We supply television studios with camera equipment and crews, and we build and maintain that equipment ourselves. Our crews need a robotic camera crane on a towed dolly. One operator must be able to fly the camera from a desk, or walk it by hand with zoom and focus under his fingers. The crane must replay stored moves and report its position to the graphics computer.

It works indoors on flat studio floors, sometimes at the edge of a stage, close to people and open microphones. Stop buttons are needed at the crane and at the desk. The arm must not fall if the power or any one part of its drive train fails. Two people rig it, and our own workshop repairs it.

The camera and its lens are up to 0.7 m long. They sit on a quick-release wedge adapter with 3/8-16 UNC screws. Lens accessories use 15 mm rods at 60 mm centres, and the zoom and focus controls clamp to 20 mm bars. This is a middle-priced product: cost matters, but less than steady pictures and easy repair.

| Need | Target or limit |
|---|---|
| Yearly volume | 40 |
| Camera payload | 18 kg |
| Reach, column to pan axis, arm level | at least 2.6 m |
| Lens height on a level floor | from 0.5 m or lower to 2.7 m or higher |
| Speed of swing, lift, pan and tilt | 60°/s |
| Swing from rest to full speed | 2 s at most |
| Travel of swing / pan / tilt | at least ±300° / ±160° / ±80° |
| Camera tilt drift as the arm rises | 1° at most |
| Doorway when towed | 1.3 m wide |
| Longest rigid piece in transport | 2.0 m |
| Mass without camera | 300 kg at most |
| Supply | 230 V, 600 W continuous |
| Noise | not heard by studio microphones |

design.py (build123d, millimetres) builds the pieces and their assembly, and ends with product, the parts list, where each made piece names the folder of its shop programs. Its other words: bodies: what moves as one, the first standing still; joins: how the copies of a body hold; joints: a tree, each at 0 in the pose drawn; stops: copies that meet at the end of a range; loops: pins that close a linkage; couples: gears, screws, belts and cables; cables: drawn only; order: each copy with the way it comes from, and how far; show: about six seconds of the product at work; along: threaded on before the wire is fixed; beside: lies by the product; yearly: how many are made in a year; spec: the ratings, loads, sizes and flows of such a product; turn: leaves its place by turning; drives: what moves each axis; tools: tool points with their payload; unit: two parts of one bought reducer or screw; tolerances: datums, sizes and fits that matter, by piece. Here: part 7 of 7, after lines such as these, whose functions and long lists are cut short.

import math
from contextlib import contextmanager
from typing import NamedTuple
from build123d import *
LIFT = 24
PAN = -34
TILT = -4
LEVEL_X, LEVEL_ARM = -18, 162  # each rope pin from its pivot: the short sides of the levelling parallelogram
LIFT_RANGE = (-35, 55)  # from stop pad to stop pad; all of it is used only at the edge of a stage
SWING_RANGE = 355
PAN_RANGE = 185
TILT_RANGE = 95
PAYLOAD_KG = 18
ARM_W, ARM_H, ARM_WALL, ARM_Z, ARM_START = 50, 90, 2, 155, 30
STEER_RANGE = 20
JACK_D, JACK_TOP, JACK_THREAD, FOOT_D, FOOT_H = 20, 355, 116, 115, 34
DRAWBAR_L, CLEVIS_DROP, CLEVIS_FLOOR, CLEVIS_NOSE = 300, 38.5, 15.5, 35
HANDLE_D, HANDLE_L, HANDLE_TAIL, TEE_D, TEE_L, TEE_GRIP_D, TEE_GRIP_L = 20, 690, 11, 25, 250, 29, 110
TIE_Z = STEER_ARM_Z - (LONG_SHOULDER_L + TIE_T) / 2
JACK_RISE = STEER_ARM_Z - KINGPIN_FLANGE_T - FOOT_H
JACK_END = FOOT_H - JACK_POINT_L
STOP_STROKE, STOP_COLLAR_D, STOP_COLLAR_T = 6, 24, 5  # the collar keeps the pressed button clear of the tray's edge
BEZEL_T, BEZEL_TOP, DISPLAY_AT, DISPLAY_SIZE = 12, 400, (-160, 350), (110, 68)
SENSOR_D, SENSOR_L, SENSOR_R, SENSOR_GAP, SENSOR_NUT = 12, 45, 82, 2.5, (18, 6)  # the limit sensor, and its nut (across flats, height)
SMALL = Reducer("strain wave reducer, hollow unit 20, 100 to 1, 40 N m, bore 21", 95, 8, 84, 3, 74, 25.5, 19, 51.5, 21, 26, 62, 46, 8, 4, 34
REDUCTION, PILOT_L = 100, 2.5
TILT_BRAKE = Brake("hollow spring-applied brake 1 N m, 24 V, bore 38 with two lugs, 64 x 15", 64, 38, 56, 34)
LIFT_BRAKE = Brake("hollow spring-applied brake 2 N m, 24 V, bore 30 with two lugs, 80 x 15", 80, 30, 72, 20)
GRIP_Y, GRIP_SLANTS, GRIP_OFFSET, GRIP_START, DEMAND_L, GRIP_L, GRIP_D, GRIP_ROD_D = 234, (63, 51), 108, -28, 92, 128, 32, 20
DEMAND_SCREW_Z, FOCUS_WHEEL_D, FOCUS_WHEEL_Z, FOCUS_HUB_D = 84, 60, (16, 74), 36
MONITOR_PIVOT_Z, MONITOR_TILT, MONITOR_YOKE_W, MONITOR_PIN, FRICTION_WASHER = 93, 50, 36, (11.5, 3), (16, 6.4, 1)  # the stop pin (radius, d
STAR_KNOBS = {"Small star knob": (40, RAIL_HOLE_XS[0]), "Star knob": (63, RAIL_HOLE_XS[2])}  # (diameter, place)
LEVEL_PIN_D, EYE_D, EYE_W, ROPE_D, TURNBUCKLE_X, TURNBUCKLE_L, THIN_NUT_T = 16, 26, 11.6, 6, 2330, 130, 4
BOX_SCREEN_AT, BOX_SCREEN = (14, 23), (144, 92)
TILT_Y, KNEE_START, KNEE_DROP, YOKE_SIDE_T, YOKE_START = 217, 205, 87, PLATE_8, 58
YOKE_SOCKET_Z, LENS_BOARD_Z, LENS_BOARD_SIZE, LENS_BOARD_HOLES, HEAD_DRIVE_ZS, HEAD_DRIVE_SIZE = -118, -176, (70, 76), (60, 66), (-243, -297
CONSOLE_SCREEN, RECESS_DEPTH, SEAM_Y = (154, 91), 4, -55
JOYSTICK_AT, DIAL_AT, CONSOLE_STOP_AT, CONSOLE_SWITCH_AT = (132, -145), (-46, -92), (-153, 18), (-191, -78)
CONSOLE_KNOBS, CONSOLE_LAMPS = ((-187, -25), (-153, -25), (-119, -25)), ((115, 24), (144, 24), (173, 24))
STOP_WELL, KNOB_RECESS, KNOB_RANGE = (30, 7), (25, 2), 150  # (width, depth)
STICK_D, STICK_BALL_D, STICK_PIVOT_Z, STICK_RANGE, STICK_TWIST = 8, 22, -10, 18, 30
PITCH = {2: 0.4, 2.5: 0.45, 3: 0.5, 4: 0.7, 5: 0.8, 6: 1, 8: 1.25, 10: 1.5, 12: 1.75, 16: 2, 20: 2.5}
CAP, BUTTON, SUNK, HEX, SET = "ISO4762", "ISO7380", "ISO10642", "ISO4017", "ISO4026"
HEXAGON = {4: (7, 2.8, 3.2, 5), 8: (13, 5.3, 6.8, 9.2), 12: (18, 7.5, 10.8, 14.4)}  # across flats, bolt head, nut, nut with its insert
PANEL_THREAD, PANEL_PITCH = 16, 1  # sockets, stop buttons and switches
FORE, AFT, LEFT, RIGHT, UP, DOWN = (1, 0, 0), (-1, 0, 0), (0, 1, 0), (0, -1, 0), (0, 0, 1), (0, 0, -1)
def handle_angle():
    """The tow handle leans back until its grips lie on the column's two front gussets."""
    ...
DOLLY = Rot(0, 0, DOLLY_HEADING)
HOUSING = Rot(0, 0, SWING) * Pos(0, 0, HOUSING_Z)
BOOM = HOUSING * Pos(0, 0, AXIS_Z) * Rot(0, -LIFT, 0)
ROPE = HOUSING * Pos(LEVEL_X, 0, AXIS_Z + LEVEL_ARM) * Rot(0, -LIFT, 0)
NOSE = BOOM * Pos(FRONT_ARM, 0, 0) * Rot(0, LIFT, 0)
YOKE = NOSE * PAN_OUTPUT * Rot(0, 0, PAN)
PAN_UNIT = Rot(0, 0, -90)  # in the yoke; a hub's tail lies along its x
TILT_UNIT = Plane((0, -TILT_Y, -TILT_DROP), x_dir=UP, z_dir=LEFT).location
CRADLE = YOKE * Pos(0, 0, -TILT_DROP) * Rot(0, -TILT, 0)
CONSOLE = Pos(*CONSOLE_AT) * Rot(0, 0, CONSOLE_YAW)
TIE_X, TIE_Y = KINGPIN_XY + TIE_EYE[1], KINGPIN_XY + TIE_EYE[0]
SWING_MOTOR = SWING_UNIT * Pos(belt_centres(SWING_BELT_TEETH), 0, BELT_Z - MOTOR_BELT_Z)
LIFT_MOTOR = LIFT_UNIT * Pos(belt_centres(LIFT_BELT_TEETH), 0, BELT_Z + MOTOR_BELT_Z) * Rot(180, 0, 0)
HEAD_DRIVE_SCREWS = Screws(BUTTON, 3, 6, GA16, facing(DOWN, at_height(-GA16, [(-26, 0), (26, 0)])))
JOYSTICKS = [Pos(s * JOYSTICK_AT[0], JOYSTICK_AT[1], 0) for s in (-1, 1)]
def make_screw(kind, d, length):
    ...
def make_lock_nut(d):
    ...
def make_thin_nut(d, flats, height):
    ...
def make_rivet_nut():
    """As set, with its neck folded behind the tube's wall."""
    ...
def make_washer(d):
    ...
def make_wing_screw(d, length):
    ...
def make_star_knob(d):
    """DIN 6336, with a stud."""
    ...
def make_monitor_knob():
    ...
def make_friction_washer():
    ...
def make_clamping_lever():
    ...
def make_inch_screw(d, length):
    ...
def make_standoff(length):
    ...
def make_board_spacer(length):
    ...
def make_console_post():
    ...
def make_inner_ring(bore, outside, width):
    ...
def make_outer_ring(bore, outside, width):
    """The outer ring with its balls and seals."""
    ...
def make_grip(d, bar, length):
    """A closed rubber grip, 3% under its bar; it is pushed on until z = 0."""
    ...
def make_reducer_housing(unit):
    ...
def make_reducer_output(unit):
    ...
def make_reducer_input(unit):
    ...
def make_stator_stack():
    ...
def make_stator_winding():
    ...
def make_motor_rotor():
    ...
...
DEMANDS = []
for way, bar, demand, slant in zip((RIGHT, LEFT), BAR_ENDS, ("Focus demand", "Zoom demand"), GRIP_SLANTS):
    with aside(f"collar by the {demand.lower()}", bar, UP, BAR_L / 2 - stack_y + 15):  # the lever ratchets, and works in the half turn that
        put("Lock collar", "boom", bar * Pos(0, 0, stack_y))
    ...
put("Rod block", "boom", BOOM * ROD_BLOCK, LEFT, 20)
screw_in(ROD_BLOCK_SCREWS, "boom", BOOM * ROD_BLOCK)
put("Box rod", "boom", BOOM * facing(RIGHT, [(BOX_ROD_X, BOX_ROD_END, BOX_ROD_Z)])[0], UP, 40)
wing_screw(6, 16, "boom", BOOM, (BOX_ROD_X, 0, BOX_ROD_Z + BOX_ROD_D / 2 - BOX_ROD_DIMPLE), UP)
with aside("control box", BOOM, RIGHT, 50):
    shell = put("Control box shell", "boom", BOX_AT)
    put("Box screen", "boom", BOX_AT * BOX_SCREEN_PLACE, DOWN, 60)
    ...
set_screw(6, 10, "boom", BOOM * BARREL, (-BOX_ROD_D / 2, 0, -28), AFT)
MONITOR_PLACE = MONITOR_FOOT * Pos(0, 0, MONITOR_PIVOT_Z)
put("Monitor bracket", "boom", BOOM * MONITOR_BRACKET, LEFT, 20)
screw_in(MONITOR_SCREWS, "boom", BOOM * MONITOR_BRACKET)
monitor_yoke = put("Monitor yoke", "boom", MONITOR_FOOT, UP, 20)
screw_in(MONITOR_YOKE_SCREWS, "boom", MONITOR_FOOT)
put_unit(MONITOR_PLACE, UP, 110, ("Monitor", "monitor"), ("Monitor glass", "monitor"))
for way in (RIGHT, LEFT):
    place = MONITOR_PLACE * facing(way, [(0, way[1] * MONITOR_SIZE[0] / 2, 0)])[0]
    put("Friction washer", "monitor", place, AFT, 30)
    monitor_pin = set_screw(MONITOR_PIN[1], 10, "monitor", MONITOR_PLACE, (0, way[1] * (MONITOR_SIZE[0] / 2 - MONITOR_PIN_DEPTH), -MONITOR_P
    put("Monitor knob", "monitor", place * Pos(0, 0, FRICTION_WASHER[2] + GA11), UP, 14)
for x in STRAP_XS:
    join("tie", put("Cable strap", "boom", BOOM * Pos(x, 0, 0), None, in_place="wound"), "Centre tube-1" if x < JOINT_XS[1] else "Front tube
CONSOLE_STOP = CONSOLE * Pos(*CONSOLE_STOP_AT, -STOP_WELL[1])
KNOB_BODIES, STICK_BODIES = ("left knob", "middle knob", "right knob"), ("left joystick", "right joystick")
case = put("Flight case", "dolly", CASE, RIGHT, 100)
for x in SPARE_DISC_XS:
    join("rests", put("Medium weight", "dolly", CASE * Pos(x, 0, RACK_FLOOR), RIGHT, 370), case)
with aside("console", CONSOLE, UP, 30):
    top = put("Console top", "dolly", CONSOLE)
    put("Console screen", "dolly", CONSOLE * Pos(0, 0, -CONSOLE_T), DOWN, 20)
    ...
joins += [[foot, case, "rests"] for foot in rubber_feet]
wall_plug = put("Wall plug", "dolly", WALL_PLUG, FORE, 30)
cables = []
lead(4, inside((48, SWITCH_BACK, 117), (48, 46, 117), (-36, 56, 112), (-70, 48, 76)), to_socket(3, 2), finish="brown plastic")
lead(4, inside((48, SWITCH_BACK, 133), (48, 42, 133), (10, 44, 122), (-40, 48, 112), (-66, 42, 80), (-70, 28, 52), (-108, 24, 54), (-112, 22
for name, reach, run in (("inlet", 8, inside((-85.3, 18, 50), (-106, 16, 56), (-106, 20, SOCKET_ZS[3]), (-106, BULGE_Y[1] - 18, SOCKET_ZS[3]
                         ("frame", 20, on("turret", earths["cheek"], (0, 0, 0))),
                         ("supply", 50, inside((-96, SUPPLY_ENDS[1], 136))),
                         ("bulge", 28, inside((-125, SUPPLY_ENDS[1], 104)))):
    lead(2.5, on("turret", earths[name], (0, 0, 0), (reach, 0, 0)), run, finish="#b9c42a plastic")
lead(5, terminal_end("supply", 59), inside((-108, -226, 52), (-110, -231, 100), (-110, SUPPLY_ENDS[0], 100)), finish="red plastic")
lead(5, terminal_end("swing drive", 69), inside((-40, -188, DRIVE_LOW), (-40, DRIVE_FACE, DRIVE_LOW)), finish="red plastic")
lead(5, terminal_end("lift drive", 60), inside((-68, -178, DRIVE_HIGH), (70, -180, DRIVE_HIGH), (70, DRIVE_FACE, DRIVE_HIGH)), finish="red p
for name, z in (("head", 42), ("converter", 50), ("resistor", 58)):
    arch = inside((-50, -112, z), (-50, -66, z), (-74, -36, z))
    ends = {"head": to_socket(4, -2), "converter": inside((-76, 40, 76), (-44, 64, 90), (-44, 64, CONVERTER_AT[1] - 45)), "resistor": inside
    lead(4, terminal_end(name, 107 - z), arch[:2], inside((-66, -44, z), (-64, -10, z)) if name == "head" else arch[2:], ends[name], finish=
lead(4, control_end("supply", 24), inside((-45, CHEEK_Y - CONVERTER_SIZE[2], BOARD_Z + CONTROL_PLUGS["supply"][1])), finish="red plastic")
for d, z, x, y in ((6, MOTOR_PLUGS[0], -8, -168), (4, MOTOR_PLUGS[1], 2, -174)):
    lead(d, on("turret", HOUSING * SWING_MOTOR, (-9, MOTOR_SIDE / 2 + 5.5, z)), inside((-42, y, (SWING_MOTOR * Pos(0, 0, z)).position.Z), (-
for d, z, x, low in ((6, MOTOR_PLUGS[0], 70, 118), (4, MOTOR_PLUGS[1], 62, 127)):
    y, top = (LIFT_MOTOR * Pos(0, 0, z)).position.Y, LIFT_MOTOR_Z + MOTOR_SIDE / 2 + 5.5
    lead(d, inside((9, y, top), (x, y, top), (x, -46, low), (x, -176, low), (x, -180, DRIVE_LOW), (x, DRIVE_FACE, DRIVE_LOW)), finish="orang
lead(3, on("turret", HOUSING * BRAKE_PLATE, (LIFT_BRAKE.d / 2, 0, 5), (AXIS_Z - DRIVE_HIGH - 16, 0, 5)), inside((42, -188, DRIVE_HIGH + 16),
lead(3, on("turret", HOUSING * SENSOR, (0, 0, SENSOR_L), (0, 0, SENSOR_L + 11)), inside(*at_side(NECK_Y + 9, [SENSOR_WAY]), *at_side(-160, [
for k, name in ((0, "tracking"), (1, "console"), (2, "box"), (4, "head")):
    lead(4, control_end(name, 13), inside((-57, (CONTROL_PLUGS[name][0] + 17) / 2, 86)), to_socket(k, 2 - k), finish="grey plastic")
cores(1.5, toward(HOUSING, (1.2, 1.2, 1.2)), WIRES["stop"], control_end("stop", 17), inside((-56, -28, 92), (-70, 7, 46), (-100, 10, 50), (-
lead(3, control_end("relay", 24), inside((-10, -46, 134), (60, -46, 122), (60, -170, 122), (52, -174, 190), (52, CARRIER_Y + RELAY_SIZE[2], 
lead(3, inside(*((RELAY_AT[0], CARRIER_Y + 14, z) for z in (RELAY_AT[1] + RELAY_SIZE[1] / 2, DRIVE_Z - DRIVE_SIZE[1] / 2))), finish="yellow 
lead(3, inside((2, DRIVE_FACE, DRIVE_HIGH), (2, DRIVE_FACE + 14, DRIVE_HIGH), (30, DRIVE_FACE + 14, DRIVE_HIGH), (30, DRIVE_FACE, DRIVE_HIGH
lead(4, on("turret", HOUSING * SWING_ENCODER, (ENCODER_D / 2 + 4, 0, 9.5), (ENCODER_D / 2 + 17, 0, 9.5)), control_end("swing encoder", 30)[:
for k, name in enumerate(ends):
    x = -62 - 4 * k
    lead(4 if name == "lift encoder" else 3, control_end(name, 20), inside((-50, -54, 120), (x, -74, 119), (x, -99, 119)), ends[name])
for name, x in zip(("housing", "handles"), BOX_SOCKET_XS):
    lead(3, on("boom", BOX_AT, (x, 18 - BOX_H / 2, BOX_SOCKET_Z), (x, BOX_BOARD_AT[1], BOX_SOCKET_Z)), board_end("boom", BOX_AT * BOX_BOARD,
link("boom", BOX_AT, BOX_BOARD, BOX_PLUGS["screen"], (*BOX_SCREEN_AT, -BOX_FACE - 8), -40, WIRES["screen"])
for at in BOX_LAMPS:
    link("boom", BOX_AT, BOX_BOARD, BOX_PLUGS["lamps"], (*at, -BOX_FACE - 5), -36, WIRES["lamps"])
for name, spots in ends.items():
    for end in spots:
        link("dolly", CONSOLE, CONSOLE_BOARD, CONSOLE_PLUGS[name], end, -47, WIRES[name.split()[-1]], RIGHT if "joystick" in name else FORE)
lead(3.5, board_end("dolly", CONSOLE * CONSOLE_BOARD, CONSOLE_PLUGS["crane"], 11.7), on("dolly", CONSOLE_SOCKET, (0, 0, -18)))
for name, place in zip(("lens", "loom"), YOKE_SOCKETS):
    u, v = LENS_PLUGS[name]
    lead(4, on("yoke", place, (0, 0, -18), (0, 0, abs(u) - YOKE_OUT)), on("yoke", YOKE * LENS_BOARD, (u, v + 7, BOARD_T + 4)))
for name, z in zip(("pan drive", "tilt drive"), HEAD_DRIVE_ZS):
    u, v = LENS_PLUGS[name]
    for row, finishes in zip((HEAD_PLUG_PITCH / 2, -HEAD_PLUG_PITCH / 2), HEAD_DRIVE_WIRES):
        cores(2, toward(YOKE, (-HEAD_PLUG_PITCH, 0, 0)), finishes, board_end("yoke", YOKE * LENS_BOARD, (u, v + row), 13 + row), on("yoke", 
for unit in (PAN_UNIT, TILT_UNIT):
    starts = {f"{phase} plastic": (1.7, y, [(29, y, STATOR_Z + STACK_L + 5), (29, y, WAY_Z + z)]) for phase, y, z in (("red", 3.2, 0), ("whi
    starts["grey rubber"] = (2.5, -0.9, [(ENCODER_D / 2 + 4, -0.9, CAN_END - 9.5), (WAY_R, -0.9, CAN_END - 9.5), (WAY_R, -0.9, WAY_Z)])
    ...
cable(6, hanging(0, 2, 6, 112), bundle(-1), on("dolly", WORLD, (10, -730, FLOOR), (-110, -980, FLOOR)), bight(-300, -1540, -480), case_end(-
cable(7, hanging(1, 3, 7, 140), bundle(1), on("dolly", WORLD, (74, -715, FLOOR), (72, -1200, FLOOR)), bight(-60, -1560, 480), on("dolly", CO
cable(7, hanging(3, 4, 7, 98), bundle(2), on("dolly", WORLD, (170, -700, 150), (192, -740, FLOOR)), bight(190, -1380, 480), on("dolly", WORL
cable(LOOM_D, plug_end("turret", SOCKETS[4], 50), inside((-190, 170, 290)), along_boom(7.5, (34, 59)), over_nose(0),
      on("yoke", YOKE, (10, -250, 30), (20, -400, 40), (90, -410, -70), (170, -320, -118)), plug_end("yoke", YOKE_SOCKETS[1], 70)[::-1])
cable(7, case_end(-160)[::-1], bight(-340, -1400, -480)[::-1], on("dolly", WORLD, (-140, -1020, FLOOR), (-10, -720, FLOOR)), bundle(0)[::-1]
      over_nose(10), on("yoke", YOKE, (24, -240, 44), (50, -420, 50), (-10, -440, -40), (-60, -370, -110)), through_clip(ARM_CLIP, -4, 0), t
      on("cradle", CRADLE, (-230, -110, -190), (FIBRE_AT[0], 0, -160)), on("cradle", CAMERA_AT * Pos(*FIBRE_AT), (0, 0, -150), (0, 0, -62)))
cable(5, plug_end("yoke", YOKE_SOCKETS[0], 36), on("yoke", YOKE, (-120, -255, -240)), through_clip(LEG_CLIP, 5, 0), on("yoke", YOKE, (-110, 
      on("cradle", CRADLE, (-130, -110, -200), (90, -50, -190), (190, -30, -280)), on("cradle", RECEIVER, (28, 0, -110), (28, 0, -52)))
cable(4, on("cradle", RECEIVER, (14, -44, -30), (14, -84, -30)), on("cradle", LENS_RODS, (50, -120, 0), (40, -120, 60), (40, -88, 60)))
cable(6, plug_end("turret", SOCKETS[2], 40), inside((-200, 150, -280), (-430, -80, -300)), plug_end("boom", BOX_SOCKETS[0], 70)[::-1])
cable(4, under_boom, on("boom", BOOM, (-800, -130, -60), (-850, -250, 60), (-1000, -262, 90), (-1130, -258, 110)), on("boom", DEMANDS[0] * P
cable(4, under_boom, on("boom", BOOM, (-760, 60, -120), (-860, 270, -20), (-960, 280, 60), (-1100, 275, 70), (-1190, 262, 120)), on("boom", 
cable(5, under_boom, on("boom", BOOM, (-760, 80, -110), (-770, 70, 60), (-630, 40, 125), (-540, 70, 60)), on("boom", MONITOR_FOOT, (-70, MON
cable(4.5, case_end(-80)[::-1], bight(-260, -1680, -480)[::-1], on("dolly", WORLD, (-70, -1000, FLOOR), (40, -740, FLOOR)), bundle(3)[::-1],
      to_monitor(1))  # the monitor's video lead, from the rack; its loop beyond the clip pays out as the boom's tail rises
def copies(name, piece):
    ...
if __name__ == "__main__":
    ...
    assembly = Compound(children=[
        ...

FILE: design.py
        *copies("Head socket", make_socket("Head")),  # Head socket
        *copies("Head plug", make_plug("Head")),  # Head plug
        *copies("Mains socket", make_socket("Mains")),  # Mains socket
        *copies("Mains plug", make_plug("Mains")),  # Mains plug
        *copies("Status display", make_screen(DISPLAY_SIZE, 10)),  # Status display
        *copies("Tip bearing inner ring", make_inner_ring(20, 42, 12)),  # Tip bearing inner ring
        *copies("Tip bearing outer ring", make_outer_ring(20, 42, 12)),  # Tip bearing outer ring
        *copies("Head reducer housing", make_reducer_housing(SMALL)),  # Head reducer housing
        *copies("Head reducer output", make_reducer_output(SMALL)),  # Head reducer output
        *copies("Head reducer input", make_reducer_input(SMALL)),  # Head reducer input
        *copies("Stator stack", make_stator_stack()),  # Stator stack
        *copies("Stator winding", make_stator_winding()),  # Stator winding
        *copies("Motor rotor", make_motor_rotor()),  # Motor rotor
        *copies("Code ring", make_code_ring()),  # Code ring
        *copies("Read head", make_read_head()),  # Read head
        *copies("Brake body", make_brake_body(TILT_BRAKE)),  # Brake body
        *copies("Brake disc", make_brake_disc(TILT_BRAKE)),  # Brake disc
        *copies("Lift brake body", make_brake_body(LIFT_BRAKE)),  # Lift brake body
        *copies("Lift brake disc", make_brake_disc(LIFT_BRAKE)),  # Lift brake disc
        *copies("Limit sensor", make_limit_sensor()),  # Limit sensor
        *copies("Sensor nut", make_thin_nut(SENSOR_D, *SENSOR_NUT)),  # Sensor nut
        *copies("Standoff M3x8", make_standoff(8)),  # Standoff M3x8
        *copies("Head drive", make_module(HEAD_DRIVE_SIZE, HEAD_DRIVE_SCREWS)),  # Head drive
        *copies("Levelling rope", make_levelling_rope()),  # Levelling rope
        *copies("Turnbuckle", make_turnbuckle()),  # Turnbuckle
        *copies("Eye bolt", make_eye_bolt()),  # Eye bolt
        *copies("Left-hand nut M8", make_thin_nut(8, HEXAGON[8][0], THIN_NUT_T)),  # Left-hand nut M8
        *copies("Lens receiver", make_lens_receiver()),  # Lens receiver
        *copies("Lens drive", make_lens_drive()),  # Lens drive
        *copies("Tripod adapter", make_tripod_adapter()),  # Tripod adapter
        *copies("Camera screw", make_inch_screw(9.53, 20)),  # Camera screw
        *copies("Camera", make_camera()),  # Camera
        *copies("Lens", make_lens()),  # Lens
        *copies("Star knob", make_star_knob(STAR_KNOBS["Star knob"][0])),  # Star knob
        *copies("Small star knob", make_star_knob(STAR_KNOBS["Small star knob"][0])),  # Small star knob
        *copies("Rivet nut", make_rivet_nut()),  # Rivet nut
        *copies("Clamping lever", make_clamping_lever()),  # Clamping lever
        *copies("Focus demand", make_focus_demand()),  # Focus demand
        *copies("Focus wheel", make_focus_wheel()),  # Focus wheel
        *copies("Hand grip", make_grip(GRIP_D, GRIP_ROD_D, GRIP_L - 4)),  # Hand grip
        *copies("Zoom demand", make_zoom_demand()),  # Zoom demand
        *copies("Wing screw M6", make_wing_screw(6, 16)),  # Wing screw M6
        *copies("Box screen", make_screen(BOX_SCREEN, 7)),  # Box screen
        *copies("Lamp", make_lamp()),  # Lamp
        *copies("Board spacer 4", make_board_spacer(4)),  # Board spacer 4
        *copies("Lit key", make_key()),  # Lit key
        *copies("Dark key", make_round_key()),  # Dark key
        *copies("Monitor", make_monitor()),  # Monitor
        *copies("Monitor glass", make_monitor_glass()),  # Monitor glass
        *copies("Monitor knob", make_monitor_knob()),  # Monitor knob
        *copies("Friction washer", make_friction_washer()),  # Friction washer
        *copies("Cable strap", make_cable_strap()),  # Cable strap
        *copies("Cable clip", make_cable_clip()),  # Cable clip
        *copies("Flight case", make_flight_case()),  # Flight case
        *copies("Console screen", make_screen(CONSOLE_SCREEN, 5)),  # Console screen
        *copies("Stop button", make_stop_button()),  # Stop button
        *copies("Stop button head", make_small_stop_head()),  # Stop button head
        *copies("Console switch", make_console_switch()),  # Console switch
        *copies("Potentiometer", make_potentiometer()),  # Potentiometer
        *copies("Potentiometer shaft", make_potentiometer_shaft()),  # Potentiometer shaft
        *copies("Knob", make_knob()),  # Knob
        *copies("Joystick", make_joystick()),  # Joystick
        *copies("Joystick boot", make_joystick_boot()),  # Joystick boot
        *copies("Joystick handle", make_joystick_handle()),  # Joystick handle
        *copies("Board spacer 6", make_board_spacer(6)),  # Board spacer 6
        *copies("Dial encoder", make_dial_encoder()),  # Dial encoder
        *copies("Dial shaft", make_dial_shaft()),  # Dial shaft
        *copies("Console post", make_console_post()),  # Console post
        *copies("Panel nut", make_thin_nut(PANEL_THREAD, 19, 3)),  # Panel nut
        *copies("Rubber foot", make_rubber_foot()),  # Rubber foot
        *copies("Wall plug", make_wall_plug()),  # Wall plug
        *copies("Button screw M3x6", make_screw(BUTTON, 3, 6)),  # Button screw M3x6
        *copies("Button screw M3x8", make_screw(BUTTON, 3, 8)),  # Button screw M3x8
        *copies("Button screw M3x10", make_screw(BUTTON, 3, 10)),  # Button screw M3x10
        *copies("Button screw M3x12", make_screw(BUTTON, 3, 12)),  # Button screw M3x12
        *copies("Button screw M4x8", make_screw(BUTTON, 4, 8)),  # Button screw M4x8
        *copies("Button screw M4x10", make_screw(BUTTON, 4, 10)),  # Button screw M4x10
        *copies("Button screw M4x12", make_screw(BUTTON, 4, 12)),  # Button screw M4x12
        *copies("Button screw M4x30", make_screw(BUTTON, 4, 30)),  # Button screw M4x30
        *copies("Button screw M5x8", make_screw(BUTTON, 5, 8)),  # Button screw M5x8
        *copies("Button screw M5x16", make_screw(BUTTON, 5, 16)),  # Button screw M5x16
        *copies("Button screw M5x25", make_screw(BUTTON, 5, 25)),  # Button screw M5x25
        *copies("Button screw M6x10", make_screw(BUTTON, 6, 10)),  # Button screw M6x10
        *copies("Button screw M6x14", make_screw(BUTTON, 6, 14)),  # Button screw M6x14
        *copies("Button screw M6x16", make_screw(BUTTON, 6, 16)),  # Button screw M6x16
        *copies("Cap screw M3x6", make_screw(CAP, 3, 6)),  # Cap screw M3x6
        *copies("Cap screw M3x8", make_screw(CAP, 3, 8)),  # Cap screw M3x8
        *copies("Cap screw M3x12", make_screw(CAP, 3, 12)),  # Cap screw M3x12
        *copies("Cap screw M3x16", make_screw(CAP, 3, 16)),  # Cap screw M3x16
        *copies("Cap screw M4x10", make_screw(CAP, 4, 10)),  # Cap screw M4x10
        *copies("Cap screw M4x12", make_screw(CAP, 4, 12)),  # Cap screw M4x12
        *copies("Cap screw M4x16", make_screw(CAP, 4, 16)),  # Cap screw M4x16
        *copies("Cap screw M4x55", make_screw(CAP, 4, 55)),  # Cap screw M4x55
        *copies("Cap screw M5x16", make_screw(CAP, 5, 16)),  # Cap screw M5x16
        *copies("Cap screw M5x20", make_screw(CAP, 5, 20)),  # Cap screw M5x20
        *copies("Cap screw M5x25", make_screw(CAP, 5, 25)),  # Cap screw M5x25
        *copies("Cap screw M5x35", make_screw(CAP, 5, 35)),  # Cap screw M5x35
        *copies("Cap screw M5x40", make_screw(CAP, 5, 40)),  # Cap screw M5x40
        *copies("Cap screw M5x50", make_screw(CAP, 5, 50)),  # Cap screw M5x50
        *copies("Cap screw M5x55", make_screw(CAP, 5, 55)),  # Cap screw M5x55
        *copies("Cap screw M5x100", make_screw(CAP, 5, 100)),  # Cap screw M5x100
        *copies("Cap screw M6x20", make_screw(CAP, 6, 20)),  # Cap screw M6x20
        *copies("Cap screw M6x22", make_screw(CAP, 6, 22)),  # Cap screw M6x22
        *copies("Cap screw M6x25", make_screw(CAP, 6, 25)),  # Cap screw M6x25
        *copies("Cap screw M8x25", make_screw(CAP, 8, 25)),  # Cap screw M8x25
        *copies("Cap screw M8x30", make_screw(CAP, 8, 30)),  # Cap screw M8x30
        *copies("Cap screw M8x60", make_screw(CAP, 8, 60)),  # Cap screw M8x60
        *copies("Cap screw M10x25", make_screw(CAP, 10, 25)),  # Cap screw M10x25
        *copies("Countersunk screw M3x10", make_screw(SUNK, 3, 10)),  # Countersunk screw M3x10
        *copies("Countersunk screw M3x12", make_screw(SUNK, 3, 12)),  # Countersunk screw M3x12
        *copies("Countersunk screw M3x20", make_screw(SUNK, 3, 20)),  # Countersunk screw M3x20
        *copies("Countersunk screw M4x12", make_screw(SUNK, 4, 12)),  # Countersunk screw M4x12
        *copies("Countersunk screw M4x16", make_screw(SUNK, 4, 16)),  # Countersunk screw M4x16
        *copies("Countersunk screw M4x20", make_screw(SUNK, 4, 20)),  # Countersunk screw M4x20
        *copies("Countersunk screw M5x20", make_screw(SUNK, 5, 20)),  # Countersunk screw M5x20
        *copies("Countersunk screw M5x25", make_screw(SUNK, 5, 25)),  # Countersunk screw M5x25
        *copies("Countersunk screw M5x35", make_screw(SUNK, 5, 35)),  # Countersunk screw M5x35
        *copies("Countersunk screw M6x16", make_screw(SUNK, 6, 16)),  # Countersunk screw M6x16
        *copies("Countersunk screw M6x20", make_screw(SUNK, 6, 20)),  # Countersunk screw M6x20
        *copies("Countersunk screw M6x30", make_screw(SUNK, 6, 30)),  # Countersunk screw M6x30
        *copies("Countersunk screw M6x40", make_screw(SUNK, 6, 40)),  # Countersunk screw M6x40
        *copies("Countersunk screw M8x20", make_screw(SUNK, 8, 20)),  # Countersunk screw M8x20
        *copies("Hexagon bolt M8x55", make_screw(HEX, 8, 55)),  # Hexagon bolt M8x55
        *copies("Hexagon bolt M8x150", make_screw(HEX, 8, 150)),  # Hexagon bolt M8x150
        *copies("Hexagon bolt M12x130", make_screw(HEX, 12, 130)),  # Hexagon bolt M12x130
        *copies("Set screw M3x4", make_screw(SET, 3, 4)),  # Set screw M3x4
        *copies("Set screw M3x10", make_screw(SET, 3, 10)),  # Set screw M3x10
        *copies("Set screw M4x5", make_screw(SET, 4, 5)),  # Set screw M4x5
        *copies("Set screw M4x8", make_screw(SET, 4, 8)),  # Set screw M4x8
        *copies("Set screw M5x6", make_screw(SET, 5, 6)),  # Set screw M5x6
        *copies("Set screw M5x8", make_screw(SET, 5, 8)),  # Set screw M5x8
        *copies("Set screw M6x10", make_screw(SET, 6, 10)),  # Set screw M6x10
        *copies("Set screw M8x20", make_screw(SET, 8, 20)),  # Set screw M8x20
        *copies("Lock nut M4", make_lock_nut(4)),  # Lock nut M4
        *copies("Lock nut M8", make_lock_nut(8)),  # Lock nut M8
        *copies("Lock nut M12", make_lock_nut(12)),  # Lock nut M12
        *copies("Thin nut M8", make_thin_nut(8, HEXAGON[8][0], THIN_NUT_T)),  # Thin nut M8
        *copies("Washer M5", make_washer(5)),  # Washer M5
        *copies("Washer M6", make_washer(6)),  # Washer M6
        *copies("Washer M8", make_washer(8)),  # Washer M8
        *copies("Washer M12", make_washer(12)),  # Washer M12
    ])

# ---------------------------------------------------------------- product


def hinge(name, on, moves, frame, way, span=None, at=(0, 0, 0), **words):
    return {"name": name, "type": "hinge", "on": on, "moves": moves, "at": point(frame, *at), "axis": toward(frame, way), **({"range": list(span)} if span else {}), **words}


HANDLE_DOWN = handle_angle() - math.degrees(math.asin(HANDLE_D / 2 / math.hypot(CLEVIS_NOSE, CLEVIS_FLOOR)) - math.atan2(CLEVIS_FLOOR, CLEVIS_NOSE))
JACK_TURNS = 360 * JACK_RISE / PITCH[JACK_D]  # each jack also goes 17 mm further down, to lift and level the dolly; its range here ends at the floor
STOP_BUTTONS = (("Large stop button", "turret", HOUSING_STOP), ("Stop button", "dolly", CONSOLE_STOP))

product = {
    "name": "Robotic studio camera crane",
    "yearly": 40,

    "pieces": pieces,
    "bodies": bodies,
    "joins": joins,
    "joints": [
        hinge("swing", "dolly", "turret", HOUSING, UP, (-SWING_RANGE, SWING_RANGE)),
        hinge("lift", "turret", "boom", BOOM, RIGHT, (LIFT_RANGE[0] - LIFT, LIFT_RANGE[1] - LIFT)),
        hinge("level", "boom", "nose", NOSE, RIGHT),
        hinge("rope", "turret", "rope", ROPE, RIGHT),
        hinge("pan", "nose", "yoke", YOKE, UP, (-PAN_RANGE - PAN, PAN_RANGE - PAN)),
        hinge("tilt", "yoke", "cradle", CRADLE, RIGHT, (-TILT_RANGE - TILT, TILT_RANGE - TILT), (0, -TILT_Y, 0)),
        hinge("swing input", "turret", "swing input", SWING_AT, UP),
        hinge("swing motor", "turret", "swing motor", HOUSING * SWING_MOTOR, UP),
        hinge("lift input", "turret", "lift input", LIFT_AT, UP),
        hinge("lift motor", "turret", "lift motor", HOUSING * LIFT_MOTOR, DOWN),
        hinge("pan rotor", "yoke", "pan rotor", YOKE * PAN_UNIT, UP),
        hinge("tilt rotor", "yoke", "tilt rotor", YOKE * TILT_UNIT, UP),
        hinge("dial", "dolly", "dial", CONSOLE, UP, at=(*DIAL_AT, 0)),
        *(hinge(body, "dolly", body, CONSOLE, UP, (-KNOB_RANGE, KNOB_RANGE), (*at, 0)) for body, at in zip(KNOB_BODIES, CONSOLE_KNOBS)),
        *({**hinge(body, "dolly", body, CONSOLE * place, UP, at=(0, 0, STICK_PIVOT_Z), holds_by="hand"), "type": "ball",
           "range": {"tilt": [-STICK_RANGE, STICK_RANGE], "lean": [-STICK_RANGE, STICK_RANGE], "turn": [-STICK_TWIST, STICK_TWIST]}} for body, place in zip(STICK_BODIES, JOYSTICKS)),
        hinge("monitor", "boom", "monitor", MONITOR_PLACE, LEFT, (-MONITOR_TILT, MONITOR_TILT), holds_by=["Monitor knob-2", monitor_yoke]),
        hinge("focus wheel", "boom", "focus wheel", DEMANDS[0], UP, at=(0, 0, sum(FOCUS_WHEEL_Z) / 2)),
        hinge("steer", "dolly", "front left knuckle", KNUCKLES[0], UP, (-STEER_RANGE, STEER_RANGE), after={"handle": 60}),
        hinge("right knuckle", "dolly", "front right knuckle", KNUCKLES[3], UP),
        hinge("tie bar", "front left knuckle", "tie bar", TIE_PINS[0], DOWN),
        hinge("drawbar", "dolly", "drawbar", DRAWBAR, UP),
        hinge("handle", "drawbar", "handle", CLEVIS, LEFT, (0, HANDLE_DOWN), holds_by="hand"),
        *(hinge(f"{corner} wheel", f"{corner} knuckle" if "front" in corner else "dolly", f"{corner} wheel", place, UP) for corner, place in zip(CORNERS, WHEELS)),
        *({**hinge(f"{corner} jack", f"{corner} knuckle" if "front" in corner else "dolly", f"{corner} jack", place, UP, (0, JACK_TURNS)), "type": "screw", "pitch": PITCH[JACK_D]} for corner, place in zip(CORNERS, KNUCKLES)),
        *(hinge(f"{corner} foot", f"{corner} jack", f"{corner} foot", place, UP, at=(0, 0, JACK_END - ARM_Z)) for corner, place in zip(CORNERS, KNUCKLES)),
        *({**hinge(name.lower(), body, name.lower(), place, DOWN, (0, STOP_STROKE), holds_by=[f"{name}-1", f"{name} head-1"]), "type": "slide"} for name, body, place in STOP_BUTTONS),
    ],
    "stops": [
        *({"joint": "steer", "at": s * STEER_RANGE, "between": [knuckle_plates["front left"], dowels["front left"]]} for s in (-1, 1)),
        {"joint": "handle", "at": 0, "between": [tee_grips[0], gussets[0]]},
        {"joint": "handle", "at": HANDLE_DOWN, "between": ["Tow handle-1", "Clevis-1"]},
        *({"joint": f"{corner} jack", "at": JACK_TURNS, "between": [jack_washers[corner], kingpins[corner]]} for corner in CORNERS),
        *({"joint": "lift", "at": angle - LIFT, "between": ["Centre tube-1", pad]} for angle, pad in zip(LIFT_RANGE, pads)),
        *({"joint": name.lower(), "at": at, "between": [f"{name} head-1", f"{name}-1"]} for name, *_ in STOP_BUTTONS for at in (0, STOP_STROKE)),
        *({"joint": body, "at": s * KNOB_RANGE, "between": [f"Potentiometer shaft-{k}", f"Potentiometer-{k}"]} for k, body in enumerate(KNOB_BODIES, 1) for s in (-1, 1)),
        *({"joint": "monitor", "at": s * MONITOR_TILT, "between": [*monitor_pin, monitor_yoke]} for s in (-1, 1)),
    ],
    "loops": [
        {"between": ["rope", "nose"], "at": point(NOSE, LEVEL_X, 0, LEVEL_ARM), "axis": toward(NOSE, RIGHT)},
        {"between": ["tie bar", "front right knuckle"], "at": point(TIE_PINS[1], 0, 0, 0), "axis": list(UP)},
        {"between": ["drawbar", "tie bar"], "type": "slot", "at": point(DOLLY, TIE_X, 0, TIE_Z), "axis": list(UP), "along": toward(DOLLY, FORE)},
    ],
    "couples": [
        {"follows": "swing input", "drive": "swing", "ratio": -REDUCTION, "between": ["Boom reducer input-1", "Boom reducer output-1"], "unit": True},
        {"follows": "lift input", "drive": "lift", "ratio": REDUCTION, "between": ["Boom reducer input-2", "Boom reducer output-2"], "unit": True},
        {"follows": "swing motor", "drive": "swing input", "between": ["Pinion-2", "Pulley-1"], "belt": "Swing belt-1"},
        {"follows": "lift motor", "drive": "lift input", "between": ["Pinion-1", "Pulley-2"], "belt": "Lift belt-1"},
        {"follows": "pan rotor", "drive": "pan", "ratio": REDUCTION, "between": ["Head reducer input-1", "Head reducer output-1"], "unit": True},
        {"follows": "tilt rotor", "drive": "tilt", "ratio": REDUCTION, "between": ["Head reducer input-2", "Head reducer output-2"], "unit": True},
    ],
    # The reducers' ratings limit each joint: the boom motors give 248 N m through belt and reducer, the head motors 49
    "drives": [
        {"joint": "swing", "by": ["Servo motor-2", "Servo shaft-2"], "rated": 178, "peak": 433, "speed": 60, "brake": True},
        {"joint": "lift", "by": ["Servo motor-1", "Servo shaft-1"], "rated": 178, "peak": 433, "speed": 60, "brake": True},
        {"joint": "pan", "by": ["Stator stack-1", "Motor rotor-1"], "rated": 40, "peak": 82, "speed": 60, "brake": False},
        {"joint": "tilt", "by": ["Stator stack-2", "Motor rotor-2"], "rated": 40, "peak": 82, "speed": 60, "brake": True},
    ],
    "tools": [{"on": "Camera plate-1", "at": point(CRADLE, 0, 0, 0), "payload_kg": PAYLOAD_KG}],
    "beside": [case, wall_plug],
    # These dowel holes are reamed through the pieces together, once the screws are tight
    "tolerances": {"together": [["Housing floor", "Right cheek"], ["Housing floor", "Left cheek"], ["Swing base", "Swing spindle"]]},
    # Rails
    #   230 V, 3 A: wall plug, mains socket, two-pole switch with its breaker, power supply
    #   earth: from the socket to its own stud on the tray, and on by wires to the left cheek and frame, the power supply and the bulge cover
    #   48 V, 12.5 A, and 25 A for 5 s, from the power supply in 2.5 mm2 wire, fused on the power board: swing drive 20 A, lift drive 20 A, head 7.5 A, converter 5 A, chopper 15 A
    #     with all losses, four axes at rated torque and full speed and the converter take 21 A; one boom axis at its peak takes 17 A, so the control board slows a move that would ask over 24 A
    #     from 54 V the chopper puts up to 750 W into the braking resistor; both boom axes stopping at their peak give back 630 W
    #     the head's two drives take 4 A, and 8 A at their peak, through the power poles of its connector
    #   24 V, 3 A, from the converter: control board, safety relay, console, control box; each drive makes the 24 V of its brakes and sensor
    #   12 V, 8 A, from the converter, fused at 3 A on the control board: monitor, zoom and focus demands, lens receiver and its lens drive; the camera is fed through its own fibre cable
    #   5 V, 1 A, and 3.3 V, 0.3 A, on each board: processor, screen, joysticks, encoders
    # Drives
    #   swing and lift motors (10 A, 30 A peak) and their brakes: a boom drive each, by the motor cable; the motors' encoders by the encoder cable
    #   the brake on the lift reducer's input, and the limit sensor: the lift drive, by a lead each; the controller slows the boom before both limits, and past them the sensor lets it only creep
    #   pan and tilt motors (7.2 A, 20 A peak), their ring encoders, the tilt brake and both output encoders: a head drive each, through the hubs' cable ways
    #   each encoder has one screened lead of six cores, for its supply, clock and data
    #   swing and lift output encoders: control board, BiSS-C; all four drives, the lens board, the control box and the console share its CAN bus
    #   joysticks, knobs, dial, keys and screen: console board; the box's keys, screen and demands: box key board; there is no fan
    #   both stop buttons lie in series in the two channels of the safety relay; its instant contact has the boom drives and the controller brake all axes under power,
    #     and its delayed contacts then take the torque off all four drives and so set the brakes; torque comes back only with the console's start key
    "cables": cables,
    "order": order,
    "show": [
        {"move": {"swing": -40, "lift": -24, "pan": 55, "tilt": 12}, "seconds": 2.2},
        {"move": {"swing": 20, "lift": 22, "pan": -60, "tilt": -86}, "seconds": 2.7},
        {"move": {"swing": 0, "lift": 0, "pan": 0, "tilt": 0}, "seconds": 1.7},
    ],
    "spec": {"grams": 250000, "volts": 230, "watts": 600},
}
